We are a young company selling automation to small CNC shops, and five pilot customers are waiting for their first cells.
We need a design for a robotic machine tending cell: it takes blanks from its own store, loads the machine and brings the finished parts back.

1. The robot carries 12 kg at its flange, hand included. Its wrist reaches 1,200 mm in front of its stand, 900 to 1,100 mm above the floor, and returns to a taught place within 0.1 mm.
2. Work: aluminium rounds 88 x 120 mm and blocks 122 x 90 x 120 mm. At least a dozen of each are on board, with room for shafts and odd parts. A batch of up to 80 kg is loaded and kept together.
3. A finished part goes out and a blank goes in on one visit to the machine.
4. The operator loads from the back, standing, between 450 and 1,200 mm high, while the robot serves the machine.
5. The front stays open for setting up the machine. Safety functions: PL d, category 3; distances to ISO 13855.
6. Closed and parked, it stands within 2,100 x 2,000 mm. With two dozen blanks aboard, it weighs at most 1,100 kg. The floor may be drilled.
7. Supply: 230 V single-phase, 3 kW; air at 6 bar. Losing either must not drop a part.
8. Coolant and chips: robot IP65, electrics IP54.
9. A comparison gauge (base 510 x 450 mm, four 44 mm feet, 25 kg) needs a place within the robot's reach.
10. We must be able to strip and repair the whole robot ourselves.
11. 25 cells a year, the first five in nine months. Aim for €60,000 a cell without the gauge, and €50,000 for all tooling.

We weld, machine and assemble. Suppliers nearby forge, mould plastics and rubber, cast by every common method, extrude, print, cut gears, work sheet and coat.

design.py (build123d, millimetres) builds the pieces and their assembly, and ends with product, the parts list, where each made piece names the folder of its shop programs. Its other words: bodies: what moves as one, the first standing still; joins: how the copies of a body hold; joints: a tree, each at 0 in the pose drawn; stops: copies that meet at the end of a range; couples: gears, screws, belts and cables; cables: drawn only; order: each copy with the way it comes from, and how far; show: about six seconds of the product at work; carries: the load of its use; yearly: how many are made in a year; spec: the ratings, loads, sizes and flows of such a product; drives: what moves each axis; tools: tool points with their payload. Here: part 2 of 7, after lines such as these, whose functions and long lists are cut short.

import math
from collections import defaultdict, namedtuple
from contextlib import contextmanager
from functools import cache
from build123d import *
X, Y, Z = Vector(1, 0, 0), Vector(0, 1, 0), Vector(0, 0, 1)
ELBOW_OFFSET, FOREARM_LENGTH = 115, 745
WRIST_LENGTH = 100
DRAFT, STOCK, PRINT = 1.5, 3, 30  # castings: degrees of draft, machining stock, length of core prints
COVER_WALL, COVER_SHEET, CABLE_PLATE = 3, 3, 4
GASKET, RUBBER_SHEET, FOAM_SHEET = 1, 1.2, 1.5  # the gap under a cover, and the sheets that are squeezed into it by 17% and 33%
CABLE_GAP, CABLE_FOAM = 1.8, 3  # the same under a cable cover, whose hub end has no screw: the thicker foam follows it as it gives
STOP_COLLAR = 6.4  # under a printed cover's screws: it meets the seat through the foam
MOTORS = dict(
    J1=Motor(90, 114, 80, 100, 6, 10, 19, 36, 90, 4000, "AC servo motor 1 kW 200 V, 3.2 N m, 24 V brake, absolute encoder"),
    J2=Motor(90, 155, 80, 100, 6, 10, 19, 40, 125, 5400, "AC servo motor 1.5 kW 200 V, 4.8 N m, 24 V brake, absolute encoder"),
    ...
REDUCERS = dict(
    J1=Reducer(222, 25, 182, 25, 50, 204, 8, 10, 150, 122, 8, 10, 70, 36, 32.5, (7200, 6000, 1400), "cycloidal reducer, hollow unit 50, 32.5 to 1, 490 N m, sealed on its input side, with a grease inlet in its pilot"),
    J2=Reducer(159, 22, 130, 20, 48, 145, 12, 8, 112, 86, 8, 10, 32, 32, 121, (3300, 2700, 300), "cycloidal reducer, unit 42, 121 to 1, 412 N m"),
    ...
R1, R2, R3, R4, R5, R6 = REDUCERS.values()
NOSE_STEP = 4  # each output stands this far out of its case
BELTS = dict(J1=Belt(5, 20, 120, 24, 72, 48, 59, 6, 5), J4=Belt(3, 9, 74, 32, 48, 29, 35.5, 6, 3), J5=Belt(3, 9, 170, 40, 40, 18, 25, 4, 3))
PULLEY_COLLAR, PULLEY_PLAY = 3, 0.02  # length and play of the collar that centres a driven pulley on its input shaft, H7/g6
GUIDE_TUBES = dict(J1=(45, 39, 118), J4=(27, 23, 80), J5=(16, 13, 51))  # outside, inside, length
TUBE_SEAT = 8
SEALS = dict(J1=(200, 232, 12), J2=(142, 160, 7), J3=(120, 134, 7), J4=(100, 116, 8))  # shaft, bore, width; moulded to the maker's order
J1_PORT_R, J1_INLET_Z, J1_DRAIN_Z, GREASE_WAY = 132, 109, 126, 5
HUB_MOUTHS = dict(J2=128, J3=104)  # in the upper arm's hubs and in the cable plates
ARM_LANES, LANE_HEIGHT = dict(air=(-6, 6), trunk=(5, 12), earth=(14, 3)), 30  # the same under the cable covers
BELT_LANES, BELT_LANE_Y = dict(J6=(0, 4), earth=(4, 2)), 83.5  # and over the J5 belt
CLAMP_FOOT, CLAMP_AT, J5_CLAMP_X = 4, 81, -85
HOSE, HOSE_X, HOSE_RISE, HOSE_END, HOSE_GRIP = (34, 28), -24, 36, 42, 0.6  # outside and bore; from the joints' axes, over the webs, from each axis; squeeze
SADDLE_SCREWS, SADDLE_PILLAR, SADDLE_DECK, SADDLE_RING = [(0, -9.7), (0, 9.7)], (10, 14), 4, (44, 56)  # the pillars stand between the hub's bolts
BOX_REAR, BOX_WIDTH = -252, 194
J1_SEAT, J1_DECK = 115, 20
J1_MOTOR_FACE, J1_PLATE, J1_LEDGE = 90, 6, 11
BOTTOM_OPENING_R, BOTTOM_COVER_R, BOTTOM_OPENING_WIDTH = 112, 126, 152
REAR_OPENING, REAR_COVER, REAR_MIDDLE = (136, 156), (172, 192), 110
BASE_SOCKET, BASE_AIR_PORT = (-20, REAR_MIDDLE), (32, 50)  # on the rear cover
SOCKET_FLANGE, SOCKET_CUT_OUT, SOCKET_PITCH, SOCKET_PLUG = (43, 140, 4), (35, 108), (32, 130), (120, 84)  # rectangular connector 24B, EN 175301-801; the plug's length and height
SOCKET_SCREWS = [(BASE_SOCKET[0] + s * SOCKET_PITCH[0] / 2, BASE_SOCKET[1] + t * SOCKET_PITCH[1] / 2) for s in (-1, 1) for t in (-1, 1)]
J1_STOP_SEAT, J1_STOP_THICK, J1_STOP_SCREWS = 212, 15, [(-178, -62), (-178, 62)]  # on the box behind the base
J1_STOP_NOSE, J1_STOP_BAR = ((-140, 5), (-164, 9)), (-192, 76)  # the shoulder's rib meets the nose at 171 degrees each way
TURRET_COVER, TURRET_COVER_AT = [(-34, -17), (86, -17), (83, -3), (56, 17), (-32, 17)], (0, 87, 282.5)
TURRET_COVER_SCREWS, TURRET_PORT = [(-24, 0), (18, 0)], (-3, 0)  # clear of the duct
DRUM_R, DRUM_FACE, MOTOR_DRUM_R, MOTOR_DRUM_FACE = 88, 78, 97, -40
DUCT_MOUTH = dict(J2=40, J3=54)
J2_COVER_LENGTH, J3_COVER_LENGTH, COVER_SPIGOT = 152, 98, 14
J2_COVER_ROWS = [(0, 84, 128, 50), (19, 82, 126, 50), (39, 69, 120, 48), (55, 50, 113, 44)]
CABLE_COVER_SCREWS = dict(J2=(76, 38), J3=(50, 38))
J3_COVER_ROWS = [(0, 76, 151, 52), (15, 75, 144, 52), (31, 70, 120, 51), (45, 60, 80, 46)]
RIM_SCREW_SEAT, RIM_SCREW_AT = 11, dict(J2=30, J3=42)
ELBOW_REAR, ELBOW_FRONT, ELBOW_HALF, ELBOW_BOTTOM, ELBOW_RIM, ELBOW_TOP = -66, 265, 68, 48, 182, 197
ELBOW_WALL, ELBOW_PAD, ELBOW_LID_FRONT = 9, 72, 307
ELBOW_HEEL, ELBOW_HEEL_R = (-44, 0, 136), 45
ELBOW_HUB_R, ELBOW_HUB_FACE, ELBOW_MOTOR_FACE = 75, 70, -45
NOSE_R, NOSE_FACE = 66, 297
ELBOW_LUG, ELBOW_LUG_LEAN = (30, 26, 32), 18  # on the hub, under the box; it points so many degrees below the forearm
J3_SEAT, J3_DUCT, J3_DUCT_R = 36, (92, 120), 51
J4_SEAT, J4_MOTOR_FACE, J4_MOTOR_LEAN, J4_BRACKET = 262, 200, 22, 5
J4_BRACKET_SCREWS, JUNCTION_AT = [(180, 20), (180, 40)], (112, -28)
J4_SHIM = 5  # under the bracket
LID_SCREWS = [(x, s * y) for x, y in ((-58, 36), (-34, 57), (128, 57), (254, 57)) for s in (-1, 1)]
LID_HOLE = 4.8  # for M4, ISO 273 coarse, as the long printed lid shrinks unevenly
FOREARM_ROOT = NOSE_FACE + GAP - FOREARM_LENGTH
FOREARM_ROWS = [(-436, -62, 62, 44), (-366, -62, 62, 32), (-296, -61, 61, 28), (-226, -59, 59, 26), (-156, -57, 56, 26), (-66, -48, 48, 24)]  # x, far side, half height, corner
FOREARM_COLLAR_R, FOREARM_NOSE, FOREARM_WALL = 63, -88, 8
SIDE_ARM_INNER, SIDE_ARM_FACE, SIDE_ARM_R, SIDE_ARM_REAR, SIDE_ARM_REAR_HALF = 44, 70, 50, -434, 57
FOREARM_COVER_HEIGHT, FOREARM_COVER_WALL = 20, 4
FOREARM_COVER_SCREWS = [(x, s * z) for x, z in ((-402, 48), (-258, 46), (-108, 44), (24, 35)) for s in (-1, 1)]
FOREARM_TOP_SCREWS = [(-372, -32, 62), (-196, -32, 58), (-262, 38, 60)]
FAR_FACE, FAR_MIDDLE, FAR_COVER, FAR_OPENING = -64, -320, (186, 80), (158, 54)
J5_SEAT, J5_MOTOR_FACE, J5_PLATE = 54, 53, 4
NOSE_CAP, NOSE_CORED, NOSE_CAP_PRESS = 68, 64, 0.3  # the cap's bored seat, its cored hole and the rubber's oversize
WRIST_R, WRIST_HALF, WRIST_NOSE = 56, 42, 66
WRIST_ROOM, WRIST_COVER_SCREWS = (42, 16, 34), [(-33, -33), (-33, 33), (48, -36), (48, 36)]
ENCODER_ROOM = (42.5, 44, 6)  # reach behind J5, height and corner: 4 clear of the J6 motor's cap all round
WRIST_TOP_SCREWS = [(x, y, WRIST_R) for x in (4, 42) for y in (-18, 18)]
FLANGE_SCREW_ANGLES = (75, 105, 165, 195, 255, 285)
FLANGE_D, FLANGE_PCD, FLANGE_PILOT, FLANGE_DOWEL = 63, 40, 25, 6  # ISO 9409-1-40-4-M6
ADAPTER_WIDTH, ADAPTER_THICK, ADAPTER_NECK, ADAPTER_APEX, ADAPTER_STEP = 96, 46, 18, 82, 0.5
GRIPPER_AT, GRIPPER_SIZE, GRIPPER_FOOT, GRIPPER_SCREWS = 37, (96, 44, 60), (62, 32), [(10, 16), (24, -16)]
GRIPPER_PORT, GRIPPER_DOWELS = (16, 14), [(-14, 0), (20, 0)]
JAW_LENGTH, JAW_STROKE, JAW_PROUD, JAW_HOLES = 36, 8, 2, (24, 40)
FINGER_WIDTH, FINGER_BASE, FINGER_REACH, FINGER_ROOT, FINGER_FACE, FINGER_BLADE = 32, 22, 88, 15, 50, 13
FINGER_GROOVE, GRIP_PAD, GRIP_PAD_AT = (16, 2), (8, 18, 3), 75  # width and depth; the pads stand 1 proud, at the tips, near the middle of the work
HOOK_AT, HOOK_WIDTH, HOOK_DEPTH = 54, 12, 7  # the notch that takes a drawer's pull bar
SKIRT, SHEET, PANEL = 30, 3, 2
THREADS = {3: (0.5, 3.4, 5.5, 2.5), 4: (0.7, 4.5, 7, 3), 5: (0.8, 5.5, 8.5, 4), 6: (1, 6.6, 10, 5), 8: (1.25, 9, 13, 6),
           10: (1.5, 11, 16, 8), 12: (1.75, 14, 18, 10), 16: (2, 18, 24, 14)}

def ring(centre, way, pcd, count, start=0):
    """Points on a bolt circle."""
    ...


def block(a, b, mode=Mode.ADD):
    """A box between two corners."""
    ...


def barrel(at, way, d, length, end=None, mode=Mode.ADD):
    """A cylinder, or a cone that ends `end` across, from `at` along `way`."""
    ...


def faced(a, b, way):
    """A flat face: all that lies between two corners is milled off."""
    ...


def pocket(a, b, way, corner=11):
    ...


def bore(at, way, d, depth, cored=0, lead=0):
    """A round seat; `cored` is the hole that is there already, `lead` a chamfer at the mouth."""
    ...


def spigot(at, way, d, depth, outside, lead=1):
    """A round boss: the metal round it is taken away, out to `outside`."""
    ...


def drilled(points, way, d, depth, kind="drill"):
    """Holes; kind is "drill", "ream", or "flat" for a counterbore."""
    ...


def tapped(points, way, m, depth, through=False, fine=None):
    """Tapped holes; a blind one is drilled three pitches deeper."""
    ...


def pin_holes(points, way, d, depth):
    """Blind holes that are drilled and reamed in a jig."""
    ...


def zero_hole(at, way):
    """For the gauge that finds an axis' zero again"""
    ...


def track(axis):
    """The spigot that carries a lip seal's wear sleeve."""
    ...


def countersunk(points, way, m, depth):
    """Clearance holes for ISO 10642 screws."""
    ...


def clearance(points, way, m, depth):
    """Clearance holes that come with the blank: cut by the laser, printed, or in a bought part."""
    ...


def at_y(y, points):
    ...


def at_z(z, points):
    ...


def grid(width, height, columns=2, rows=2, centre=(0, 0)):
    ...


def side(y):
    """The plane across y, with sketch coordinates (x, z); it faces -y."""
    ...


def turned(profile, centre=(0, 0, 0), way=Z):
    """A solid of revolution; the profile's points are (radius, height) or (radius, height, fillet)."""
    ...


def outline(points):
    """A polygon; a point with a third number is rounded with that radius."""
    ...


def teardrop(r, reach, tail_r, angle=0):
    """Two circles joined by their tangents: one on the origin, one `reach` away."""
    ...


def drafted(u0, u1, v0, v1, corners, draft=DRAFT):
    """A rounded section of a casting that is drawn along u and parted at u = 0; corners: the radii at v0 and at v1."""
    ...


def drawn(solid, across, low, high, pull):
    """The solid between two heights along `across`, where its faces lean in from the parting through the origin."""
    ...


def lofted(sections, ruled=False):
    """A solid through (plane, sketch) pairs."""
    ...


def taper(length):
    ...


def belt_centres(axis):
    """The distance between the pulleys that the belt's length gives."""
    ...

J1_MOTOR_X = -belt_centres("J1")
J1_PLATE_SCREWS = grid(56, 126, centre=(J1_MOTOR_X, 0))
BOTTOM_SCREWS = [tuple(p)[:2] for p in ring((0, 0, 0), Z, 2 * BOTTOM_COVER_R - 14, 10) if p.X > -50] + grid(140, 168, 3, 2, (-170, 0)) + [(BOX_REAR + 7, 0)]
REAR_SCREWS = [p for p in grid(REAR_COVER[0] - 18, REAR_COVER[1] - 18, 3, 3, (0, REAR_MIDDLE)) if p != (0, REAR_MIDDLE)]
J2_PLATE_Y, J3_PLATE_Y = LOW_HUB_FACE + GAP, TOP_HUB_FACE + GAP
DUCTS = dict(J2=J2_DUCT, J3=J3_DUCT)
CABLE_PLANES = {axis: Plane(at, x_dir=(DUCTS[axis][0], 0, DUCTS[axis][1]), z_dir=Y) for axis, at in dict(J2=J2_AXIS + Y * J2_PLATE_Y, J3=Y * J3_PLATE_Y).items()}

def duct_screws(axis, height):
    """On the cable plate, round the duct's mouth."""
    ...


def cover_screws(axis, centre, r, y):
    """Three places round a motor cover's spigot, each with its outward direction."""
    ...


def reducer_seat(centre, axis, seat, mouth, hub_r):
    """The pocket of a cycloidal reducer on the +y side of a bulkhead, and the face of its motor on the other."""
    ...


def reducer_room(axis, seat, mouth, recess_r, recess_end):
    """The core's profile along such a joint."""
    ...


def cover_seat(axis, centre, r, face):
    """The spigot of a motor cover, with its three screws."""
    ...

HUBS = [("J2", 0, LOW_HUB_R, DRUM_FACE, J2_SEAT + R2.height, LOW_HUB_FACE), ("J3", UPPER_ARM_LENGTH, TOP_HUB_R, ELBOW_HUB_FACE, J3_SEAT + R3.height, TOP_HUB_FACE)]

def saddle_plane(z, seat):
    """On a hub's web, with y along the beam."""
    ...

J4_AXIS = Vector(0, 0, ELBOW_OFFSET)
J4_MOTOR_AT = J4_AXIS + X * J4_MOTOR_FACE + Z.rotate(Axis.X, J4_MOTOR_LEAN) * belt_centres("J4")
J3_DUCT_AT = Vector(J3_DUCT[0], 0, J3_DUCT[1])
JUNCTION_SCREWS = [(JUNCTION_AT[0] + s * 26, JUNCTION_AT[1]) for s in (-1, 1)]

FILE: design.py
def elbow_box(wall, front):
    """The outside of the elbow with its lid, or the room that a wall leaves in it."""
    rear, section = ELBOW_REAR + wall, Plane.YZ * drafted(wall - ELBOW_HALF, ELBOW_HALF - wall, ELBOW_BOTTOM + wall, ELBOW_TOP + 1 - wall, (36 - wall, 26 - wall), 1.1)
    with BuildPart() as box:
        extrude(section, 400, both=True)
        with BuildSketch():  # one half, with its draft at the rear and the front
            add(outline([(rear, 0), (front, 0), (front - taper(80), 80), (rear + taper(80), 80)]))
        extrude(amount=2 * ELBOW_TOP, mode=Mode.INTERSECT)
        fillet([edge for edge in box.faces().sort_by(Axis.X)[0].edges() if edge.center().Y > 1], 22 - wall)
        mirror(about=Plane.XZ)
    return box.part


def elbow_heel(wall):
    r, half = ELBOW_HEEL_R - wall, ELBOW_HALF - 3 - wall
    return turned([(0, -half), (r - 1.5, -half, 20 - wall), (r, 0), (r - 1.5, half, 20 - wall), (0, half)], ELBOW_HEEL, Y)


@cache
def elbow_skin():
    end = ELBOW_MOTOR_FACE - COVER_SPIGOT - STOCK
    with BuildPart() as skin:
        add(drawn(elbow_box(0, ELBOW_FRONT + 1), Z, 0, ELBOW_RIM + STOCK + 1, Y))
        add(elbow_heel(0))
        add(drawn(turned([(0, 200), (NOSE_R - 8, 200), (NOSE_R + 1, ELBOW_FRONT - 4), (NOSE_R, NOSE_FACE + 6), (0, NOSE_FACE + 6)], J4_AXIS, X), X, 0, NOSE_FACE + STOCK + 2, Y))
        add(turned([(0, end), (ELBOW_HUB_R - 0.5, end), (ELBOW_HUB_R + 1.5, 0), (ELBOW_HUB_R - 0.5, ELBOW_HUB_FACE + STOCK), (0, ELBOW_HUB_FACE + STOCK)], way=Y))
        add(turned([(0, 50), (J3_DUCT_R + 9, 50), (J3_DUCT_R + 8, ELBOW_HALF), (J3_DUCT_R + 2, ELBOW_HALF + 16, 40), (J3_DUCT_R, J3_PLATE_Y + STOCK), (0, J3_PLATE_Y + STOCK)], J3_DUCT_AT, Y))
        with BuildSketch(side(0)):
            with PolarLocations(ELBOW_HUB_R + 2, 1, -ELBOW_LUG_LEAN):
                RectangleRounded(*ELBOW_LUG[:2], 5)
        extrude(amount=ELBOW_LUG[2] / 2, both=True, taper=2)
    return skin.part


@cache
def elbow_core():
    front = J4_SEAT - 16
    with BuildPart() as room:
        add(elbow_box(ELBOW_WALL, front))
        add(elbow_heel(ELBOW_WALL))
        block((ELBOW_REAR, -ELBOW_HALF, ELBOW_RIM - 6), (front, ELBOW_HALF, ELBOW_TOP), Mode.SUBTRACT)
        with BuildSketch(Plane.XY.offset(ELBOW_RIM - 12)):  # opening under the lid
            add(elbow_opening())
        extrude(amount=12 + PRINT)
        barrel((0, -STOCK, 0), Y, 2 * ELBOW_HUB_R, ELBOW_HUB_FACE, mode=Mode.SUBTRACT)
        barrel((0, ELBOW_MOTOR_FACE + 7, 0), -Y, 2 * ELBOW_HUB_R + 26, 30, mode=Mode.SUBTRACT)
        block((JUNCTION_AT[0] - 36, -ELBOW_HALF, 0), (JUNCTION_AT[0] + 36, JUNCTION_AT[1] + 14, ELBOW_PAD + STOCK), Mode.SUBTRACT)
        block((J4_MOTOR_FACE - 34, 6, 0), (J4_MOTOR_FACE + 2, ELBOW_HALF, ELBOW_PAD + STOCK), Mode.SUBTRACT)
        for x, y in LID_SCREWS[:-2]:
            barrel((x, y, ELBOW_RIM - 22), Z, 13, 22 + STOCK + 1, mode=Mode.SUBTRACT)
    with BuildPart() as core:
        add(room.part)
        add(turned(reducer_room("J3", J3_SEAT, ELBOW_HUB_FACE, ELBOW_HUB_R - 11.5, ELBOW_MOTOR_FACE - COVER_SPIGOT - STOCK), way=Y))
        with BuildSketch(side(-STOCK - 2)):  # way for the J3 cable
            with Locations((0, 58)):
                RectangleRounded(76, 48, 10)
        extrude(amount=34)
        add(turned([(0, 40), (J3_DUCT_R - 10, 40), (J3_DUCT_R - 10, J3_PLATE_Y - 26), (DUCT_MOUTH["J3"] / 2, J3_PLATE_Y - 14), (DUCT_MOUTH["J3"] / 2 - 1, J3_PLATE_Y + PRINT), (0, J3_PLATE_Y + PRINT)], J3_DUCT_AT, Y))
        add(turned([(0, front - 2), (R4.body / 2 - STOCK, front - 2), (R4.body / 2 - STOCK, J4_SEAT + STOCK), (SEALS["J4"][1] / 2 - STOCK, J4_SEAT + STOCK),
                    (SEALS["J4"][1] / 2 - STOCK, NOSE_FACE + PRINT), (0, NOSE_FACE + PRINT + 2)], J4_AXIS, X))
    return core.part


def elbow_opening():
    return outline([(ELBOW_REAR + 12, -55, 14), (J4_SEAT - 18, -55, 8), (J4_SEAT - 18, 55, 8), (ELBOW_REAR + 12, 55, 14)])


@cache
def make_elbow():
    nose = J4_AXIS + X * NOSE_FACE
    with BuildPart() as elbow:
        add(elbow_skin())
        add(elbow_core(), mode=Mode.SUBTRACT)
        faced(J3_DUCT_AT + (-54, J3_PLATE_Y, -54), J3_DUCT_AT + (54, J3_PLATE_Y + STOCK + 1, 54), Y)
        tapped([CABLE_PLANES["J3"].from_local_coords(p) for p in duct_screws("J3", 0)], Y, 5, 12)
        bore(Y * (ELBOW_HUB_FACE + STOCK + 1), Y, 2 * ELBOW_HUB_R + 4, STOCK + 1, SEALS["J3"][1] - 2 * STOCK)
        reducer_seat(Vector(), "J3", J3_SEAT, ELBOW_HUB_FACE, ELBOW_HUB_R)
        cover_seat("J3", Vector(), ELBOW_HUB_R, ELBOW_MOTOR_FACE)
        faced(nose + (0, -70, -70), nose + (12, 70, 70), X)
        bore(nose, X, SEALS["J4"][1], NOSE_FACE - J4_SEAT, R4.body - 2 * STOCK, 1)
        bore(J4_AXIS + X * J4_SEAT, X, R4.body, 18, R4.body - 2 * STOCK, 0.5)
        tapped(ring(J4_AXIS + X * J4_SEAT, X, R4.pcd, R4.n, 15), X, R4.m, 10)
        faced((ELBOW_REAR - 2, -ELBOW_HALF, ELBOW_RIM), (NOSE_FACE, ELBOW_HALF, ELBOW_RIM + 2 * STOCK), Z)
        pocket((JUNCTION_AT[0] - 38, JUNCTION_AT[1] - 16, ELBOW_PAD), (JUNCTION_AT[0] + 38, JUNCTION_AT[1] + 22, ELBOW_PAD + STOCK + 1), Z)
        pocket((J4_MOTOR_FACE - 42, -4, ELBOW_PAD), (J4_MOTOR_FACE + 12, 52, ELBOW_PAD + STOCK + 1), Z)
        tapped(at_z(ELBOW_RIM, LID_SCREWS), Z, 4, 10)
        tapped(at_z(ELBOW_PAD, J4_BRACKET_SCREWS), Z, 5, 11)
        tapped(at_z(ELBOW_PAD, JUNCTION_SCREWS), Z, 4, 9)
        zero_hole(nose + (-17, 0, -NOSE_R - 1), -Z)
    return elbow.part


J4_FACE = J4_SEAT + R4.height - FOREARM_LENGTH
J5_MOTOR_X, BELT_WAY_FLOOR = -belt_centres("J5"), J5_SEAT + R5.depth + 1
J5_PLATE_SCREWS = grid(28, 58, centre=(J5_MOTOR_X, 0))
FAR_SCREWS = grid(FAR_COVER[0] - 14, FAR_COVER[1] - 13, 3, 2, (FAR_MIDDLE, 0))
ROOT_WEB = FOREARM_ROWS[0][0] - J4_FACE


def side_arm_outline(inset=0):
    """The side arm and its cover, seen along J5."""
    r, half, rear = SIDE_ARM_R - inset, SIDE_ARM_REAR_HALF - inset, SIDE_ARM_REAR + inset
    lean = math.atan2(half - r, -rear)
    with BuildSketch() as shape:
        with BuildLine():
            arc = ThreePointArc((r * math.sin(lean), -r * math.cos(lean)), (r, 0), (r * math.sin(lean), r * math.cos(lean)))
            Polyline(arc @ 1, (rear, half), (rear, -half), arc @ 0)
        make_face()
        fillet(shape.vertices().group_by(Axis.X)[0], max(14 - inset, 4))
    return shape.sketch


def forearm_body(wall):
    across = lambda x: Plane((x, 0, 0), x_dir=Z, z_dir=-X)
    return lofted([(across(x), drafted(wall - half, half - wall, far + wall, SIDE_ARM_FACE - 8 - wall, (corner - wall, 18 - wall), 3)) for x, far, half, corner in FOREARM_ROWS])


def far_pad():
    """The seat of the far cover as cast; the core forms its face."""
    length, half = FAR_COVER[0] / 2 + 2, FAR_COVER[1] / 2 + 1.5
    return Plane((FAR_MIDDLE, FAR_FACE - STOCK, 0), x_dir=Z, z_dir=Y) * drafted(-half, half, -length, length, (13, 13))


@cache
def forearm_skin():
    root, spigot_r = FOREARM_ROOT, SEALS["J4"][0] / 2 + STOCK
    collar = turned([(0, root - 6), (FOREARM_COLLAR_R, root - 6), (FOREARM_COLLAR_R + 0.6, root + 22, 12), (FOREARM_COLLAR_R - 10, root + 70), (0, root + 70)], way=X)
    with BuildPart() as side_arm:
        with BuildSketch(side(SIDE_ARM_INNER - 6)):
            add(side_arm_outline())
        extrude(amount=-44)
    with BuildPart() as skin:
        add(forearm_body(0))
        add(drawn(drawn(side_arm.part, Y, SIDE_ARM_INNER - STOCK - 1, SIDE_ARM_FACE + STOCK + 1, Z), X, SIDE_ARM_REAR + 0.1, 2 * SIDE_ARM_R, Z))
        add(drawn(turned([(0, J4_FACE - 12), (spigot_r, J4_FACE - 12), (spigot_r, root), (0, root)], way=X), X, J4_FACE - STOCK - 4.5, 0, Z))
        add(drawn(collar, X, root - STOCK - 1.5, 0, Z))
        extrude(far_pad(), 36, dir=Y)
        for x, y, z in FOREARM_TOP_SCREWS:
            barrel((x, y, z - 7), Z, 18, 9, 14)
    return skin.part


@cache
def forearm_core():
    rear, front = J4_FACE + ROOT_WEB, FOREARM_NOSE - FOREARM_WALL
    with BuildPart() as room:
        add(forearm_body(FOREARM_WALL))
        block((rear - 1, -80, -70), (front, 80, 70), Mode.INTERSECT)
        with BuildSketch(side(20)):  # opening under the side cover
            add(outline([(rear + 22, -40, 10), (front - 8, -36, 10), (front - 8, 36, 10), (rear + 22, 40, 10)]))
        extrude(amount=20 - SIDE_ARM_FACE - PRINT)
        for s in (-1, 1):  # ledges for the motor plate
            block((J5_MOTOR_X - 24, J5_MOTOR_FACE - 12, s * 23), (J5_MOTOR_X + 24, J5_MOTOR_FACE + STOCK, s * 70), Mode.SUBTRACT)
    with BuildPart() as core:
        add(room.part)
        with BuildSketch(side(-30)):
            with Locations((FAR_MIDDLE, 0)):
                RectangleRounded(*FAR_OPENING, 10)
        extrude(amount=-30 - FAR_FACE + 2 * STOCK)
        extrude(far_pad(), PRINT, dir=-Y)
        barrel((front - 20, 0, 0), X, NOSE_CORED, 40)
        barrel((0, SIDE_ARM_INNER - STOCK - 1.5, 0), -Y, -2 * FOREARM_NOSE, 100)  # the wrist swings in this hollow
    return core.part


@cache
def make_forearm():
    root, tube = Vector(J4_FACE - STOCK, 0, 0), GUIDE_TUBES["J4"]
    with BuildPart() as forearm:
        add(forearm_skin())
        add(forearm_core(), mode=Mode.SUBTRACT)
        faced((SIDE_ARM_REAR - 4, SIDE_ARM_FACE, -60), (SIDE_ARM_R + 4, SIDE_ARM_FACE + 2 * STOCK, 60), Y)
        pocket((-125, SIDE_ARM_FACE, -28), (0, BELT_WAY_FLOOR, 28), Y)  # way for the belt
        tapped([(J5_CLAMP_X, BELT_WAY_FLOOR, 0)], Y, 4, 8)
        bore(Y * SIDE_ARM_FACE, Y, R5.body + 2, SIDE_ARM_FACE - BELT_WAY_FLOOR)
        pocket((J5_MOTOR_X - 32, J5_MOTOR_FACE + STOCK + 1, -36), (J5_MOTOR_X + 32, J5_MOTOR_FACE, 36), Y)
        tapped(at_y(SIDE_ARM_FACE, FOREARM_COVER_SCREWS), Y, 4, 10)
        tapped(at_y(J5_MOTOR_FACE, J5_PLATE_SCREWS), Y, 4, 12, True)
        faced((FAR_MIDDLE - 100, FAR_FACE - 2 * STOCK, -46), (FAR_MIDDLE + 100, FAR_FACE, 46), -Y)
        tapped(at_y(FAR_FACE, FAR_SCREWS), -Y, 4, 8)
        bore(Y * (SIDE_ARM_INNER - STOCK - 2), -Y, -2 * FOREARM_NOSE - 4, STOCK + 2)
        bore(Y * SIDE_ARM_INNER, -Y, R5.od + 1, J5_SEAT - SIDE_ARM_INNER)
        bore(Y * J5_SEAT, -Y, R5.body, R5.depth + 2, lead=0.5)
        tapped(ring(Y * J5_SEAT, -Y, R5.pcd, R5.n, 22.5), -Y, R5.m, 5.8)
        faced(root + (-12, -60, -60), root + (0, 60, 60), -X)
        spigot(root, -X, track("J4"), FOREARM_ROOT - root.X, 2 * FOREARM_COLLAR_R + 4)
        bore(root, -X, R4.out, STOCK, lead=0.5)
        bore(X * J4_FACE, -X, tube[1], ROOT_WEB + 2)
        bore(X * J4_FACE, -X, tube[0], TUBE_SEAT, tube[1], 0.5)
        drilled(ring(X * J4_FACE, -X, R4.out_pcd, R4.out_n), -X, THREADS[R4.out_m][1], ROOT_WEB + 2)
        bore(X * (FOREARM_NOSE + FOREARM_WALL), X, NOSE_CAP, 2 * FOREARM_WALL + 2, NOSE_CORED)  # seat of the nose cap
        for x, y, z in FOREARM_TOP_SCREWS:
            tapped([(x, y, z + 2)], Z, 4, 14, True)
        zero_hole((FOREARM_ROOT + 7, 0, -FOREARM_COLLAR_R - 1), -Z)
        zero_hole((0, SIDE_ARM_FACE - 10, -SIDE_ARM_R - 0.5), -Z)
    return forearm.part


J5_FACE = J5_SEAT - R5.height
WRIST_WEB, WRIST_GROOVE = 12, (42, 10, 4.5)  # the groove's length, width and depth


def wrist_outline(inset=0):
    r, nose = WRIST_R - inset, WRIST_NOSE + STOCK + 1 - inset
    with BuildSketch() as shape:
        with BuildLine():
            arc = ThreePointArc((0, r), (-r, 0), (0, -r))
            Polyline(arc @ 1, (nose, -r), (nose, r), arc @ 0)
        make_face()
        fillet(shape.vertices().group_by(Axis.X)[-1], 18 - inset)
    return shape.sketch


@cache
def wrist_skin():
    with BuildPart() as skin:
        with BuildSketch(side(0)):
            add(wrist_outline())
        extrude(amount=WRIST_HALF + STOCK, both=True, taper=DRAFT)
        ends = skin.edges().group_by(Axis.Y)
        fillet(ends[0] + ends[-1], 7)
    return skin.part


def wrist_rooms():
    reach, height, corner = ENCODER_ROOM
    return teardrop(*WRIST_ROOM), rounded(reach, height, corner, (-reach / 2, 0))


@cache
def wrist_core():
    with BuildPart() as core:
        for room in wrist_rooms():
            extrude(side(J5_FACE - WRIST_WEB - 1) * room, J5_FACE - WRIST_WEB - 1 + WRIST_HALF + PRINT / 2, -Y, taper=1)
        barrel((20, 0, 0), X, R6.body - 2 * STOCK, WRIST_NOSE + PRINT / 2 - 20)
        with BuildSketch(side(J5_FACE - WRIST_WEB - 2)):  # groove that takes the leads past the J6 motor
            with Locations((0, WRIST_GROOVE[0] / 2 - 5)):
                SlotOverall(*WRIST_GROOVE[:2], rotation=90)
        extrude(amount=-WRIST_GROOVE[2] - 1, taper=5)
    return core.part

@cache
def make_wrist():
    tube, r = GUIDE_TUBES["J5"], WRIST_R + 2
    with BuildPart() as wrist:
        add(wrist_skin())
        add(wrist_core(), mode=Mode.SUBTRACT)
        faced((-r, WRIST_HALF, -r), (WRIST_NOSE + 6, WRIST_HALF + STOCK + 1, r), Y)
        bore(Y * WRIST_HALF, Y, R5.body + 2, STOCK)
        bore(Y * (J5_FACE + STOCK), Y, R5.out, STOCK, lead=0.5)
        drilled([Y * J5_FACE], Y, tube[1], WRIST_WEB + 2)
        bore(Y * J5_FACE, Y, tube[0], TUBE_SEAT, tube[1], 0.5)
        drilled(ring(Y * J5_FACE, Y, R5.out_pcd, R5.out_n), Y, THREADS[R5.out_m][1], WRIST_WEB + 2)
        faced((-r, -WRIST_HALF - STOCK - 1, -r), (WRIST_NOSE + 6, -WRIST_HALF, r), -Y)
        drilled(ring(Y * (J5_FACE - WRIST_WEB - 2), -Y, R5.out_pcd, R5.out_n), -Y, 8, 6, "flat")
        tapped(at_y(-WRIST_HALF, WRIST_COVER_SCREWS), -Y, 3, 7)
        faced((WRIST_NOSE, -r, -r), (WRIST_NOSE + 12, r, r), X)
        bore(X * WRIST_NOSE, X, R6.body, 40, R6.body - 2 * STOCK, 0.5)
        tapped(ring(X * WRIST_NOSE, X, R6.pcd, R6.n, 22.5), X, R6.m, 10)
        tapped(WRIST_TOP_SCREWS, Z, 3, 6)
        zero_hole((0, J5_FACE - 6, -WRIST_R), -Z)  # for J5, and with the tool flange's dowel for J6
    return wrist.part


# ================================================================ arm: covers, plates and gaskets
def flat(shape, thickness, holes=()):
    """A plate on z = 0; holes are (points, screw size) pairs."""
    with BuildPart() as plate:
        extrude(shape, thickness, dir=Z)
        for points, m in holes:
            clearance(at_z(thickness, points), Z, m, thickness)
    return plate.part


def gasket(outer, inner, screws, m, sheet=RUBBER_SHEET):
    """Drawn as cut. Rubber goes under the metal covers, and foam under the printed ones."""
    hole = THREADS[m][1] if sheet == RUBBER_SHEET else STOP_COLLAR + 0.2
    with BuildPart() as seal:
        with BuildSketch():
            add(outer)
            add(inner, mode=Mode.SUBTRACT)
            with Locations(*screws):
                Circle(hole / 2 + 2.8)
                Circle(hole / 2, mode=Mode.SUBTRACT)
        extrude(amount=sheet, dir=Z)
    return seal.part


def rounded(width, height, corner, centre=(0, 0)):
    with BuildSketch() as shape:
        with Locations(centre):
            RectangleRounded(width, height, corner)
    return shape.sketch


def motor_cover(axis, r, length):
    """A cup along -y with its mouth on y = 0; its skirt slides over the spigot."""
    step, wall = COVER_SPIGOT + 1.5, COVER_WALL
    with BuildPart() as cover:
        add(turned([(r - 5, 0.3), (r, 0.3), (r - 3, length - 30, 24), (r - 32, length - 2, 30), (0, length), (0, length - wall), (r - 33.3, length - 2 - wall, 27),
                    (r - 3 - wall, length - 31.3, 21), (r - wall - 0.6, step + 12), (r - 12, step + 3), (r - 12, step), (r - 5, step)], way=-Y))
        for at, way in cover_screws(axis, (0, 0, 0), r - 2, -6):
            barrel(at, way, 8.4, 4, mode=Mode.SUBTRACT)
            clearance([at], way, 4, 4)
    return cover.part


def make_j2_motor_cover():
    return motor_cover("J2", MOTOR_DRUM_R, J2_COVER_LENGTH)


def make_j3_motor_cover():
    return motor_cover("J3", ELBOW_HUB_R, J3_COVER_LENGTH)


def make_turret_cover():
    return flat(outline([(*p, 4) for p in TURRET_COVER]), PANEL, [(TURRET_COVER_SCREWS, 4)])


def make_turret_gasket():
    return gasket(outline([(*p, 4) for p in TURRET_COVER]), rounded(24, 22, 10, TURRET_PORT), TURRET_COVER_SCREWS, 4)


CABLE_COVERS = dict(J2=J2_COVER_ROWS, J3=J3_COVER_ROWS)


def cable_cover_screws(axis):
    """Two screws through the face, and four sunk at the rim."""
    _, r, reach, tail = CABLE_COVERS[axis][0]
    u, v = CABLE_COVER_SCREWS[axis]
    return [(u, v), (u, -v)], [(x, s * round(r - (r - tail) * x / reach - 6.5)) for x in (RIM_SCREW_AT[axis], reach - 24) for s in (-1, 1)]


def cable_cover(axis):
    """The teardrop that takes the harness round a reducer; its tail points along x."""
    rows, (face, rim) = CABLE_COVERS[axis], cable_cover_screws(axis)
    height, wall = rows[-1][0], COVER_WALL
    outer = lofted([(Plane.XY.offset(z), teardrop(r, reach, tail)) for z, r, reach, tail in rows])
    heights = [-1, rows[1][0] - 1, rows[2][0] - 2, height - wall]
    with BuildPart() as room:
        add(lofted([(Plane.XY.offset(z), teardrop(r - wall - 0.5, reach, tail - wall - 0.5)) for z, (_, r, reach, tail) in zip(heights, rows)]))
        for x, y in face:
            barrel((x, y, -2), Z, 11, height + 2, mode=Mode.SUBTRACT)
        for x, y in rim:
            barrel((x, y, -2), Z, 13, height + 2, mode=Mode.SUBTRACT)
    with BuildPart() as cover:
        add(outer)
        add(room.part, mode=Mode.SUBTRACT)
        split(bisect_by=Plane.XY.offset(CABLE_GAP - GASKET))
        for points, d in ((face, 11), (rim, STOP_COLLAR)):
            for x, y in points:
                barrel((x, y, -GASKET), Z, d, CABLE_GAP)
        clearance(at_z(height, face + rim), Z, 4, height + 2)
        for x, y in rim:
            barrel((x, y, RIM_SCREW_SEAT), Z, 8, height, mode=Mode.SUBTRACT)
    return cover.part


def cable_plate(axis):
    (_, r, reach, tail), duct = CABLE_COVERS[axis][0], math.hypot(*DUCTS[axis])
    with BuildPart() as plate:
        extrude(teardrop(r, reach, tail), CABLE_PLATE, dir=Z)
        barrel((0, 0, 0), Z, HUB_MOUTHS[axis], CABLE_PLATE, mode=Mode.SUBTRACT)
        barrel((duct, 0, 0), Z, DUCT_MOUTH[axis], CABLE_PLATE, mode=Mode.SUBTRACT)
        clearance(duct_screws(axis, CABLE_PLATE), Z, 5, CABLE_PLATE)
        tapped(at_z(CABLE_PLATE, sum(cable_cover_screws(axis), [(CLAMP_AT, 0)])), Z, 4, CABLE_PLATE, True)
    return plate.part


def cable_gasket(axis):
    _, r, reach, tail = CABLE_COVERS[axis][0]
    return gasket(teardrop(r, reach, tail), teardrop(r - 7, reach, tail - 7), cable_cover_screws(axis)[1], 4, CABLE_FOAM)


def make_j2_cable_cover():
    return cable_cover("J2")


def make_j3_cable_cover():
    return cable_cover("J3")


def make_j2_cable_plate():
    return cable_plate("J2")


def make_j3_cable_plate():
    return cable_plate("J3")


def make_j2_cable_gasket():
    return cable_gasket("J2")


def make_j3_cable_gasket():
    return cable_gasket("J3")


def make_elbow_lid():
    rim = ELBOW_RIM + GASKET
    with BuildPart() as room:
        add(elbow_box(COVER_WALL, ELBOW_LID_FRONT - 14))
        block((J4_SEAT - 16, -ELBOW_HALF, ELBOW_RIM), (J4_SEAT - 1, ELBOW_HALF, ELBOW_TOP + 2), Mode.SUBTRACT)  # rib over the gasket's front
        for x, y in LID_SCREWS:
            barrel((x, y, ELBOW_RIM), Z, 12, 20, mode=Mode.SUBTRACT)
    with BuildPart() as lid:
        add(elbow_box(0, ELBOW_LID_FRONT))
        with BuildSketch(side(0)):
            add(outline([(ELBOW_REAR - 1, rim), (ELBOW_LID_FRONT, rim), (ELBOW_LID_FRONT - 7, ELBOW_TOP + 2, 6), (ELBOW_REAR - 1, ELBOW_TOP + 2)]))
        extrude(amount=ELBOW_HALF + 1, both=True, mode=Mode.INTERSECT)
        add(room.part, mode=Mode.SUBTRACT)
        for x, y in LID_SCREWS:
            barrel((x, y, rim), -Z, STOP_COLLAR, GASKET)
            barrel((x, y, ELBOW_TOP), -Z, LID_HOLE, 20, mode=Mode.SUBTRACT)
            barrel((x, y, rim + 3), Z, 8, 20, mode=Mode.SUBTRACT)
    return lid.part


def make_elbow_gasket():
    outer = outline([(ELBOW_REAR + 1, -65, 21), (ELBOW_FRONT - 1, -65, 3), (ELBOW_FRONT - 1, 65, 3), (ELBOW_REAR + 1, 65, 21)])
    return gasket(outer, elbow_opening(), LID_SCREWS, 4, FOAM_SHEET)


def forearm_cover_skin():
    rows = [(-2, -0.3), (9, 0.6), (FOREARM_COVER_HEIGHT - 2, 7), (FOREARM_COVER_HEIGHT, 10)]
    return lofted([(Plane.XY.offset(z), side_arm_outline(inset)) for z, inset in rows], True)


def forearm_cover_room():
    wall = FOREARM_COVER_WALL
    with BuildPart() as room:
        add(lofted([(Plane.XY.offset(z), side_arm_outline(inset)) for z, inset in [(-12, wall + 1), (-2, wall + 0.5), (8, wall + 1.2), (FOREARM_COVER_HEIGHT - wall, wall + 7)]], True))
        for x, y in FOREARM_COVER_SCREWS:
            barrel((x, y, -2), Z, 13, FOREARM_COVER_HEIGHT + 2, 15, Mode.SUBTRACT)
    return room.part


FOREARM_COVER_PLUGS = [(-96, -33), (-96, 33)]  # blanking screws of the outlets that this cell doesn't use


@cache
def make_forearm_cover():
    with BuildPart() as cover:
        add(forearm_cover_skin())
        add(forearm_cover_room(), mode=Mode.SUBTRACT)
        faced((SIDE_ARM_REAR - 4, -66, -2 * STOCK), (SIDE_ARM_R + 4, 66, 0), -Z)
        drilled(at_z(0, FOREARM_COVER_SCREWS), -Z, THREADS[4][1], FOREARM_COVER_HEIGHT)
        drilled(at_z(FOREARM_COVER_HEIGHT, FOREARM_COVER_SCREWS), Z, 8, 9, "flat")
        tapped(at_z(FOREARM_COVER_HEIGHT, FOREARM_COVER_PLUGS), Z, 4, FOREARM_COVER_WALL, True)
    return cover.part


def make_forearm_gasket():
    return gasket(side_arm_outline(0.5), side_arm_outline(8), FOREARM_COVER_SCREWS, 4)


HAND_BOARD, HAND_BOARD_AT, HAND_VALVES_AT, BOARD, BOARD_POST = (64, 44), FAR_MIDDLE - 40, FAR_MIDDLE + 38, 1.6, 7
BOARD_PLUG_IN = 10
HAND_VALVE_SCREWS = [(HAND_VALVES_AT + s * 30, 0) for s in (-1, 1)]
EXHAUST, EXHAUST_AT, SILENCER_THREAD = 10, (-15, 11), 9  # the valves' common exhaust, M10 x 1, from their middle
HAND_VALVE_HOLES = [((HAND_VALVES_AT, 0), 17), ((HAND_VALVES_AT + EXHAUST_AT[0], EXHAUST_AT[1]), EXHAUST + 1)]  # for the umbilical's outlet and the silencer


def board_screws(size, centre=(0, 0)):
    return grid(size[0] - 8, size[1] - 8, centre=centre)


def make_far_cover():
    """Carries the hand's valves and board; z = 0 is its inner face."""
    with BuildPart() as cover:
        add(flat(rounded(*FAR_COVER, 12, (FAR_MIDDLE, 0)), COVER_SHEET, [(FAR_SCREWS, 4), (HAND_VALVE_SCREWS, 4)]))
        for (x, y), d in HAND_VALVE_HOLES:
            barrel((x, y, 0), Z, d, COVER_SHEET, mode=Mode.SUBTRACT)
        tapped(at_z(COVER_SHEET, board_screws(HAND_BOARD, (HAND_BOARD_AT, 0))), Z, 3, COVER_SHEET, True)
    return cover.part


def make_far_gasket():
    """Open only round the board: it runs on under the valves, and seals their holes in the cover."""
    opening = rounded(HAND_BOARD[0] + 12, FAR_OPENING[1], 10, (HAND_BOARD_AT, 0))
    with BuildPart() as seal:
        add(gasket(rounded(*FAR_COVER, 12, (FAR_MIDDLE, 0)), opening, FAR_SCREWS + HAND_VALVE_SCREWS, 4))
        for (x, y), d in HAND_VALVE_HOLES:
            barrel((x, y, 0), Z, d, RUBBER_SHEET, mode=Mode.SUBTRACT)
    return seal.part


def make_wrist_cover():
    return flat(wrist_outline(4) & rounded(120, 120, 1), PANEL, [(WRIST_COVER_SCREWS, 3)])


def make_wrist_gasket():
    return gasket(wrist_outline(4) & rounded(120, 120, 1), wrist_rooms(), WRIST_COVER_SCREWS, 3)


def bottom_outline(r, width, rear):
    with BuildSketch() as shape:
        Circle(r)
        with Locations((rear, 0)):
            RectangleRounded(-rear - 30, width, 8, align=(Align.MIN, Align.CENTER))
    return shape.sketch


def make_bottom_cover():
    with BuildPart() as cover:
        extrude(bottom_outline(BOTTOM_COVER_R, BOX_WIDTH - 8, BOX_REAR), COVER_SHEET, dir=Z)
        countersunk(at_z(0, BOTTOM_SCREWS), -Z, 4, COVER_SHEET)
    return cover.part


def make_bottom_gasket():
    return gasket(bottom_outline(BOTTOM_COVER_R, BOX_WIDTH - 8, BOX_REAR), bottom_outline(BOTTOM_OPENING_R, BOTTOM_OPENING_WIDTH, BOX_REAR + 12), BOTTOM_SCREWS, 4)


def make_connector_cover():
    with BuildPart() as cover:
        add(flat(rounded(*REAR_COVER, 12, (0, REAR_MIDDLE)), COVER_SHEET, [(REAR_SCREWS + SOCKET_SCREWS, 4)]))
        extrude(rounded(*SOCKET_CUT_OUT, 2, BASE_SOCKET), COVER_SHEET, dir=Z, mode=Mode.SUBTRACT)
        barrel((*BASE_AIR_PORT, 0), Z, 12.5, COVER_SHEET, mode=Mode.SUBTRACT)
    return cover.part


def make_connector_gasket():
    return gasket(rounded(*REAR_COVER, 12, (0, REAR_MIDDLE)), rounded(*REAR_OPENING, 12, (0, REAR_MIDDLE)), REAR_SCREWS, 4)


def slots(points, m, thickness):
    """Slots along x that let a belt be tightened."""
    with BuildSketch() as shape:
        with Locations(*points):
            SlotCenterToCenter(4, THREADS[m][1])
    extrude(shape.sketch, thickness, dir=Z, mode=Mode.SUBTRACT)


def motor_plate(axis, size, thickness, screws, m):
    motor = MOTORS[axis]
    with BuildPart() as plate:
        extrude(rounded(*size, 11), thickness, dir=Z)
        barrel((0, 0, 0), Z, motor.pilot + 0.3, thickness, mode=Mode.SUBTRACT)
        slots(screws, m, thickness)
        tapped(ring((0, 0, thickness), Z, motor.pcd, 4, 45), Z, motor.m, thickness, True)
    return plate.part


def make_j1_motor_plate():
    return motor_plate("J1", (98, 146), J1_PLATE, [(x - J1_MOTOR_X, y) for x, y in J1_PLATE_SCREWS], 6)


def make_j5_motor_plate():
    return motor_plate("J5", (54, 70), J5_PLATE, [(x - J5_MOTOR_X, y) for x, y in J5_PLATE_SCREWS], 4)


def strip(points, t):
    """The section of a bent sheet: `points` follow one face, and the metal lies to their left. Inside radius t."""
    points = [Vector(*p) for p in points]
    runs = [(b - a).normalized() for a, b in zip(points, points[1:])]
    lefts = [Z.cross(run) for run in runs]
    near, far = [tuple(points[0])[:2]], [tuple(points[0] + lefts[0] * t)[:2]]
    for p, a, b in zip(points[1:-1], lefts, lefts[1:]):
        inward = a.cross(b).Z > 0
        near.append((*tuple(p)[:2], 2 * t if inward else t))
        far.append((*tuple(p + (a + b) * (t / (1 + a.dot(b))))[:2], t if inward else 2 * t))
    return outline(near + [tuple(points[-1])[:2], tuple(points[-1] + lefts[-1] * t)[:2]] + far[::-1])


def make_j4_motor_bracket():
    """Its shim sets the belt, and its slots trim the centres by 0.5 either way. The leads pass through an open notch, so that it lifts out."""
    motor, face, foot, (_, y, z) = MOTORS["J4"], J4_MOTOR_FACE + J4_BRACKET, ELBOW_PAD + J4_SHIM, J4_MOTOR_AT
    with BuildPart() as bracket:
        with BuildSketch(side(y - 31)):
            add(strip([(face - 36, foot), (face, foot), (face, z + 30)], J4_BRACKET))
        extrude(amount=y - 31 - 48)
        with BuildSketch(Plane.YZ):
            add(outline([(6, 60), (48, 60), (48, 140, 10), (y + 31, 166, 10), (y + 31, z + 30, 4), (y - 31, z + 30, 4), (y - 31, z - 32, 4), (15, z - 32, 10), (15, 106, 4), (6, 100, 4)]))
        extrude(amount=face, mode=Mode.INTERSECT)
        barrel(J4_MOTOR_AT, X, motor.pilot + 0.3, J4_BRACKET, mode=Mode.SUBTRACT)
        with BuildSketch(Plane.XY.offset(foot)):
            with Locations(*J4_BRACKET_SCREWS):
                SlotCenterToCenter(3, THREADS[5][1], rotation=90)
        extrude(amount=J4_BRACKET, mode=Mode.SUBTRACT)
        tapped(ring(J4_MOTOR_AT, -X, motor.pcd, 4, 45), -X, motor.m, J4_BRACKET, True)
    return bracket.part


def make_j4_belt_shim():
    """Chosen from 4 to 6 thick. Without it the pulleys stand 4.6 closer and the belt slips over their flanges; it then slides in round the loosened screws."""
    x, (near, far) = J4_BRACKET_SCREWS[0][0], (y for _, y in J4_BRACKET_SCREWS)
    with BuildPart() as shim:
        with BuildSketch():
            add(rounded(28, far - near + 20, 3, (x + 1, (near + far) / 2 - 1)))
            with Locations(*[(x + 10, y) for y in (near, far)]):
                SlotCenterToCenter(20, THREADS[5][1], mode=Mode.SUBTRACT)
        extrude(amount=J4_SHIM)
    return shim.part


def make_j1_stop():
    """The hard stop behind the controller's limits."""
    (tip, root), (back, half) = J1_STOP_NOSE, J1_STOP_BAR
    one_side = [(*tip, 2), (*root, 3), (root[0], half, 6), (back, half, 6)]
    with BuildPart() as stop:
        extrude(outline(one_side + [(x, -y, r) for x, y, r in one_side[::-1]]), J1_STOP_THICK, dir=Z)
        drilled(at_z(J1_STOP_THICK, J1_STOP_SCREWS), Z, THREADS[10][1], J1_STOP_THICK)
    return stop.part


def harness_clamp(lanes, height):
    """A comb that the leads snap into, each seat 0.3 under its lead; the screw is on the origin."""
    (first, d0), *_, (last, d1) = lanes.values()
    left, right, top = first - d0 / 2 - 3, last + d1 / 2 + 3, height + 0.5 * max(d for _, d in lanes.values())
    with BuildPart() as clamp:
        block((-17, left, 0), (6, right, CLAMP_FOOT))
        with BuildSketch(Plane.YZ.offset(-17)):
            add(outline([(left, 0), (right, 0), (right, top, 1), (left, top, 1)]))
            for across, d in lanes.values():
                with Locations((across, height)):
                    Circle(d / 2 - 0.15, mode=Mode.SUBTRACT)
                    Rectangle(0.75 * d, top, align=(Align.CENTER, Align.MIN), mode=Mode.SUBTRACT)
        extrude(amount=8)
        clearance([(0, 0, CLAMP_FOOT)], Z, 4, CLAMP_FOOT)
    return clamp.part


def make_harness_clamp():
    return harness_clamp(ARM_LANES, LANE_HEIGHT)


def make_j5_harness_clamp():
    return harness_clamp(BELT_LANES, BELT_LANE_Y - BELT_WAY_FLOOR)


def make_hose_saddle():
    """Stands over the heads of the hub's bolts; its ring grips the hose's end."""
    (pillar, height), (near, far), r = SADDLE_PILLAR, SADDLE_RING, HOSE[0] / 2
    rear, top = SADDLE_SCREWS[0][1] - pillar / 2, height + SADDLE_DECK
    with BuildPart() as saddle:
        extrude(Plane.XY.offset(height) * rounded(22, far - rear, 3, (0, (far + rear) / 2)), SADDLE_DECK, dir=Z)
        for x, y in SADDLE_SCREWS:
            barrel((x, y, 0), Z, pillar, height)
        with BuildSketch(side(far)):
            with Locations((0, HOSE_RISE)):
                Circle(r + 3.5)
        extrude(amount=far - near)
        barrel((0, near, HOSE_RISE), Y, 2 * r - HOSE_GRIP, far - near, mode=Mode.SUBTRACT)
        clearance(at_z(top, SADDLE_SCREWS), Z, 4, top)
    return saddle.part


HOSE_ENDS = [saddle_plane(z, seat).from_local_coords((0, HOSE_END, HOSE_RISE)) for _, z, _, _, seat, _ in HUBS]
HOSE_RUN = HOSE_ENDS[1] - HOSE_ENDS[0]


def make_harness_hose():
    outside, inside = (d / 2 for d in HOSE)
    return turned([(inside, 0), (outside, 0), (outside, round(HOSE_RUN.length)), (inside, round(HOSE_RUN.length))])


def guide_tube_profile(axis):
    """Keeps the harness off the spinning input shaft; the end on z = 0 is pressed into the driven link."""
    outside, inside, length = GUIDE_TUBES[axis]
    r = outside / 2 + 0.03
    return [(inside / 2, 0), (r - 0.4, 0), (r, 0.4), (r, length), (inside / 2, length)]


def make_j1_guide_tube():
    return turned(guide_tube_profile("J1"))


def make_j4_guide_tube():
    return turned(guide_tube_profile("J4"))


def make_j5_guide_tube():
    return turned(guide_tube_profile("J5"))


# ================================================================ tool
FLANGE_THICK = WRIST_LENGTH - WRIST_NOSE - R6.height
FLANGE_SCREWS = [X.rotate(Axis.Z, turn) * R6.out_pcd / 2 for turn in FLANGE_SCREW_ANGLES]
V_FACES = [Plane((ADAPTER_APEX, 0, 0), x_dir=(-1, 0, s), z_dir=(1, 0, s)).shift_origin(Vector(ADAPTER_APEX, 0, 0) + Vector(-1, 0, s).normalized() * GRIPPER_AT) for s in (1, -1)]
MANIFOLD_SCREWS = [(24, -28), (24, 28)]


def make_tool_flange():
    """z = 0 is the face that the tool sits on."""
    back, r = -FLANGE_THICK, FLANGE_D / 2
    with BuildPart() as flange:
        add(turned([(5, back), (R6.out / 2 + 0.01, back), (R6.out / 2 + 0.01, back - 2.5), (R6.out / 2 + 0.5, back - 3), (r - 0.5, back - 3), (r, back - 2.5), (r, -1), (r - 1, 0),
                    (FLANGE_PILOT / 2 + 0.5, 0), (FLANGE_PILOT / 2, -0.5), (FLANGE_PILOT / 2, -6), (5, -6)]))
        drilled(FLANGE_SCREWS, Z, THREADS[4][1], FLANGE_THICK)
        drilled(FLANGE_SCREWS, Z, 7.5, 6, "flat")
        drilled([X * FLANGE_PCD / 2], Z, FLANGE_DOWEL, FLANGE_THICK, "ream")
        tapped(ring((0, 0, 0), Z, FLANGE_PCD, 4, 45), Z, 6, FLANGE_THICK, True)
    return flange.part


def adapter_outline():
    half = ADAPTER_WIDTH / 2
    return outline([(-4, -40), (ADAPTER_NECK, -40, 8), (ADAPTER_APEX - half, -half), (ADAPTER_APEX, 0), (ADAPTER_APEX - half, half), (ADAPTER_NECK, 40, 8), (-4, 40)])


def make_gripper_adapter():
    with BuildPart() as adapter:
        with BuildSketch(side(0)):
            add(adapter_outline())
        extrude(amount=ADAPTER_THICK / 2, both=True)
        for s in (-1, 1):  # the neck stands back from the V
            pocket((-12, s * ADAPTER_THICK / 2, -ADAPTER_WIDTH / 2), (ADAPTER_NECK, s * (ADAPTER_THICK / 2 - ADAPTER_STEP), ADAPTER_WIDTH / 2), Y * s, 6)
        spigot(-X * 4, -X, FLANGE_PILOT - 0.04, 4, 96, 0.5)
        drilled(ring((0, 0, 0), -X, FLANGE_PCD, 4, 45), -X, THREADS[6][1], 18)
        drilled([Z * FLANGE_PCD / 2], -X, FLANGE_DOWEL, 9, "ream")
        drilled(ring(X * ADAPTER_APEX, X, FLANGE_PCD, 4, 45), X, 11, ADAPTER_APEX - 15, "flat")
        for face in V_FACES:
            tapped([face.from_local_coords(p) for p in GRIPPER_SCREWS], face.z_dir, 5, 10)
            pin_holes([face.from_local_coords(p) for p in GRIPPER_DOWELS], face.z_dir, 4, 6)
        tapped(at_y(-ADAPTER_THICK / 2, MANIFOLD_SCREWS), -Y, 4, 9)
    return adapter.part


def finger_outline():
    outer = FINGER_FACE + FINGER_BLADE
    return outline([(FINGER_ROOT, 0), (outer, 0, 12), (outer, FINGER_REACH - 30, 30), (outer - 5, FINGER_REACH, 2), (FINGER_FACE, FINGER_REACH, 2), (FINGER_FACE, FINGER_BASE, 6.5), (FINGER_ROOT, FINGER_BASE, 2)])


def make_finger():
    """Stands on a jaw at z = 0. A pad on each side of its groove centres a round billet. Held level, the pair of fingers
    passes over a drawer's pull bar and is lowered until the notches in their edges take it, to pull or to push."""
    half, (groove, deep), recess = FINGER_WIDTH / 2, FINGER_GROOVE, GRIP_PAD[1] / 2 + 0.2
    with BuildPart() as finger:
        with BuildSketch(side(0)):
            add(finger_outline())
        extrude(amount=half, both=True)
        pocket((FINGER_FACE, -groove / 2, GRIP_PAD_AT), (FINGER_FACE + deep, groove / 2, FINGER_REACH + 10), -X, 6)
        pocket((FINGER_FACE, -half - 7, GRIP_PAD_AT - recess), (FINGER_FACE + deep, half + 7, GRIP_PAD_AT + recess), -X, 6)  # its ends take the pads' shear
        for s in (-1, 1):
            pocket((FINGER_FACE - 7, s * half, HOOK_AT - HOOK_WIDTH / 2), (FINGER_FACE + FINGER_BLADE + 7, s * (half - HOOK_DEPTH), HOOK_AT + HOOK_WIDTH / 2), Y * s, 5.5)
        drilled([(x, 0, FINGER_BASE) for x in JAW_HOLES], Z, THREADS[5][1], FINGER_BASE)
        drilled([(x, 0, FINGER_BASE) for x in JAW_HOLES], Z, 9.5, 6, "flat")
    return finger.part


def make_grip_pad():
    width, length, thick = GRIP_PAD
    with BuildPart() as pad:
        Box(thick, width, length, align=(Align.MAX, Align.CENTER, Align.CENTER))
    return pad.part


def make_gripper_body():
    (length, width, height), (foot, knee) = GRIPPER_SIZE, GRIPPER_FOOT
    with BuildPart() as body:
        block((-foot / 2, -width / 2, 0), (foot / 2, width / 2, knee))
        block((-length / 2, -width / 2, knee), (length / 2, width / 2, height))
        chamfer(body.edges().filter_by(Axis.Z), 1.5)
        block((-length / 2, -8.1, height - 18), (length / 2, 8.1, height), Mode.SUBTRACT)  # T-slot of the jaws
        block((-length / 2, -11.1, height - 18), (length / 2, 11.1, height - 10), Mode.SUBTRACT)
        for s in (-1, 1):
            block((s * (28 - JAW_STROKE), -4.2, height - 23), (s * 36, 4.2, height - 18), Mode.SUBTRACT)  # ends of the stroke
            for t in (-1, 1):
                barrel((s * 22, t * width / 2, knee + 4), -Y * t, 6, 5, mode=Mode.SUBTRACT)  # side fixing holes
                barrel((s * GRIPPER_PORT[0], t * width / 2, GRIPPER_PORT[1]), -Y * t, 4.2, 4, mode=Mode.SUBTRACT)  # air ports
            block((-5, s * width / 2, 0), (1, s * (width / 2 - 4), knee - 10), Mode.SUBTRACT)  # sensor groove
        clearance(at_z(height, GRIPPER_SCREWS), Z, 5, height)
        for x, y in GRIPPER_SCREWS:
            barrel((x, y, knee), Z, 9.2, height, mode=Mode.SUBTRACT)
        for x, y in GRIPPER_DOWELS:
            barrel((x, y, 0), Z, 4.02, 5, mode=Mode.SUBTRACT)
    return body.part


def make_gripper_jaw():
    height, middle = GRIPPER_SIZE[2], sum(JAW_HOLES) / 2
    with BuildPart() as jaw:
        block((middle - JAW_LENGTH / 2, -8, height - 17.9), (middle + JAW_LENGTH / 2, 8, height + JAW_PROUD))
        block((middle - JAW_LENGTH / 2, -11, height - 17.9), (middle + JAW_LENGTH / 2, 11, height - 10.1))
        block((28, -4, height - 22.8), (36, 4, height - 17))
        for x in JAW_HOLES:
            barrel((x, 0, height + JAW_PROUD), -Z, 5, 11, mode=Mode.SUBTRACT)
    return jaw.part


# ================================================================ arm: bought units
def key_size(d):
    return (6, 2.5) if d > 17 else (5, 2) if d > 12 else (3, 1.2)


def keyed(d, z0, z1, key_from, mode=Mode.ADD):
    """A shaft with its parallel key, or the bore for it."""
    width, proud = key_size(d)
    barrel((0, 0, z0), Z, d, z1 - z0, mode=mode)
    block((0, -width / 2, key_from), (d / 2 + proud, width / 2, z1), mode)

def make_motor_case(axis):
    """The flange's face lies on z = 0 and the shaft points up. Stator, brake and encoder follow each other downward; the plug is on +x."""
    m = MOTORS[axis]
    half, encoder = m.square / 2, round(m.length * 0.18)
    with BuildPart() as case:
        with BuildSketch():
            RectangleRounded(m.square, m.square, m.square / 12)
        extrude(amount=encoder - m.length)
        with BuildSketch(Plane.XY.offset(-m.flange)):
            with PolarLocations(m.pcd / 2 + half / 2 - THREADS[m.m][2] / 2 - 0.6, 4, 45):
                Rectangle(half, m.square)
        extrude(amount=-m.length, mode=Mode.SUBTRACT)
        with BuildSketch(Plane.XY.offset(-round(m.length * 0.55))):  # seam of the brake's housing
            Rectangle(m.square, m.square)
            Circle(half - 0.6, mode=Mode.SUBTRACT)
        extrude(amount=-1, mode=Mode.SUBTRACT)
        barrel((0, 0, encoder - m.length), -Z, m.square - 6, encoder)
        barrel((0, 0, 0), Z, m.pilot - 0.04, 2.5)
        block((half - 6, -6, -m.plug_at - 9), (half + 9, 6, -m.plug_at + 9))
        clearance(ring((0, 0, 0), Z, m.pcd, 4, 45), Z, m.m, m.flange)
        barrel((0, 0, 3), -Z, m.shaft + 0.2, 9, mode=Mode.SUBTRACT)
        barrel((0, 0, -6), -Z, m.square / 2 + 1, m.length / 2 - 6, mode=Mode.SUBTRACT)
        barrel((0, 0, -m.length / 2), -Z, m.shaft + 0.2, m.length * 0.4, mode=Mode.SUBTRACT)
    return case.part


def make_motor_rotor(axis):
    m = MOTORS[axis]
    with BuildPart() as rotor:
        keyed(m.shaft, 0.5 - m.length * 0.9, m.shaft_length, 14)
        barrel((0, 0, -6.3), -Z, m.square / 2, m.length / 2 - 6.6)
    return rotor.part


def output_screws(axis):
    r = REDUCERS[axis]
    return [p + Z * r.height for p in FLANGE_SCREWS] if axis == "J6" else ring((0, 0, r.height), Z, r.out_pcd, r.out_n)


def case_screws(axis):
    r = REDUCERS[axis]
    return ring((0, 0, r.flange), Z, r.pcd, r.n, 180 / r.n)


def input_screws(axis):
    return ring((0, 0, -REDUCERS[axis].tail), Z, BELTS[axis].pcd, BELTS[axis].n)


def input_neck(axis):
    """Where the input shaft runs inside the unit."""
    return BELTS[axis].bore + 5 if axis in ("J4", "J5") else REDUCERS[axis].shaft - PULLEY_PLAY * (axis in BELTS)


def make_reducer_case(axis):
    r = REDUCERS[axis]
    top, groove = r.height - NOSE_STEP, -r.depth / 2
    with BuildPart() as case:
        add(turned([(0, -r.depth), (r.body / 2 - 0.8, -r.depth), (r.body / 2, 0.8 - r.depth), (r.body / 2, groove - 1.4), (r.body / 2 - 1.5, groove - 1.4), (r.body / 2 - 1.5, groove + 1.4),
                    (r.body / 2, groove + 1.4), (r.body / 2, 0), (r.od / 2, 0), (r.od / 2, r.flange), (r.body / 2, r.flange), (r.body / 2, top), (0, top)]))
        barrel((0, 0, -r.depth if axis == "J1" else 2), Z, r.out + 0.6, r.height + r.depth, mode=Mode.SUBTRACT)
        barrel((0, 0, -r.depth), Z, input_neck(axis) + 0.6, r.height + r.depth, mode=Mode.SUBTRACT)
        for p in case_screws(axis):
            barrel(p, -Z, r.m if axis == "J1" else THREADS[r.m][1], r.flange, mode=Mode.SUBTRACT)
        if axis == "J1":  # the grease's groove and inlet, above the O-ring
            inlet, half = Z * (J1_INLET_Z - J1_SEAT), GREASE_WAY / 2
            add(turned([(r.body / 2 - 2, -half), (r.body / 2, -half), (r.body / 2, half), (r.body / 2 - 2, half)], inlet), mode=Mode.SUBTRACT)
            barrel(inlet, -Y, GREASE_WAY - 1, r.body / 2, mode=Mode.SUBTRACT)
        if axis == "J6":  # the motor is screwed to its back
            barrel((0, 0, -r.depth), Z, MOTORS[axis].pilot, 3, mode=Mode.SUBTRACT)
            for p in ring((0, 0, -r.depth), Z, MOTORS[axis].pcd, 4, 45):
                barrel(p, Z, MOTORS[axis].m, 9, mode=Mode.SUBTRACT)
    return case.part


def output_thread(axis):
    return min(2 * REDUCERS[axis].out_m + 2, REDUCERS[axis].height - 4)


def make_reducer_output(axis):
    r = REDUCERS[axis]
    low = -r.depth if axis == "J1" else 2.3
    with BuildPart() as output:
        add(turned([(0, low), (r.out / 2 - 0.02, low), (r.out / 2 - 0.02, r.height - 0.6), (r.out / 2 - 0.6, r.height), (0, r.height)]))
        barrel((0, 0, low), Z, input_neck(axis) + 0.6, r.height - low - (0 if axis in BELTS else 8), mode=Mode.SUBTRACT)
        for p in output_screws(axis):
            if axis == "J1":  # through-bolted from below
                clearance([p], Z, r.out_m, r.height - low)
                barrel(p - Z * 30, -Z, 17.5, r.height, mode=Mode.SUBTRACT)
            else:
                barrel(p, -Z, r.out_m, output_thread(axis), mode=Mode.SUBTRACT)
    return output.part


def make_reducer_input(axis):
    r = REDUCERS[axis]
    with BuildPart() as shaft:
        barrel((0, 0, -r.tail), Z, input_neck(axis), r.tail + r.height - (2 if axis in BELTS else 8.5))
        if axis in BELTS:
            barrel((0, 0, -r.tail), Z, r.shaft - PULLEY_PLAY, r.tail - r.depth - 0.3)
            barrel((0, 0, -r.tail), Z, BELTS[axis].bore, r.tail + r.height, mode=Mode.SUBTRACT)
            for p in input_screws(axis):
                barrel(p, Z, BELTS[axis].m, input_thread(axis), mode=Mode.SUBTRACT)
        else:
            keyed(MOTORS[axis].shaft, -r.tail, 10, -r.tail, Mode.SUBTRACT)
            barrel((0, 0, 6 - r.tail), Y, 4, r.shaft, mode=Mode.SUBTRACT)
    return shaft.part


def input_thread(axis):
    return dict(J1=10, J4=5.5, J5=3.5)[axis]
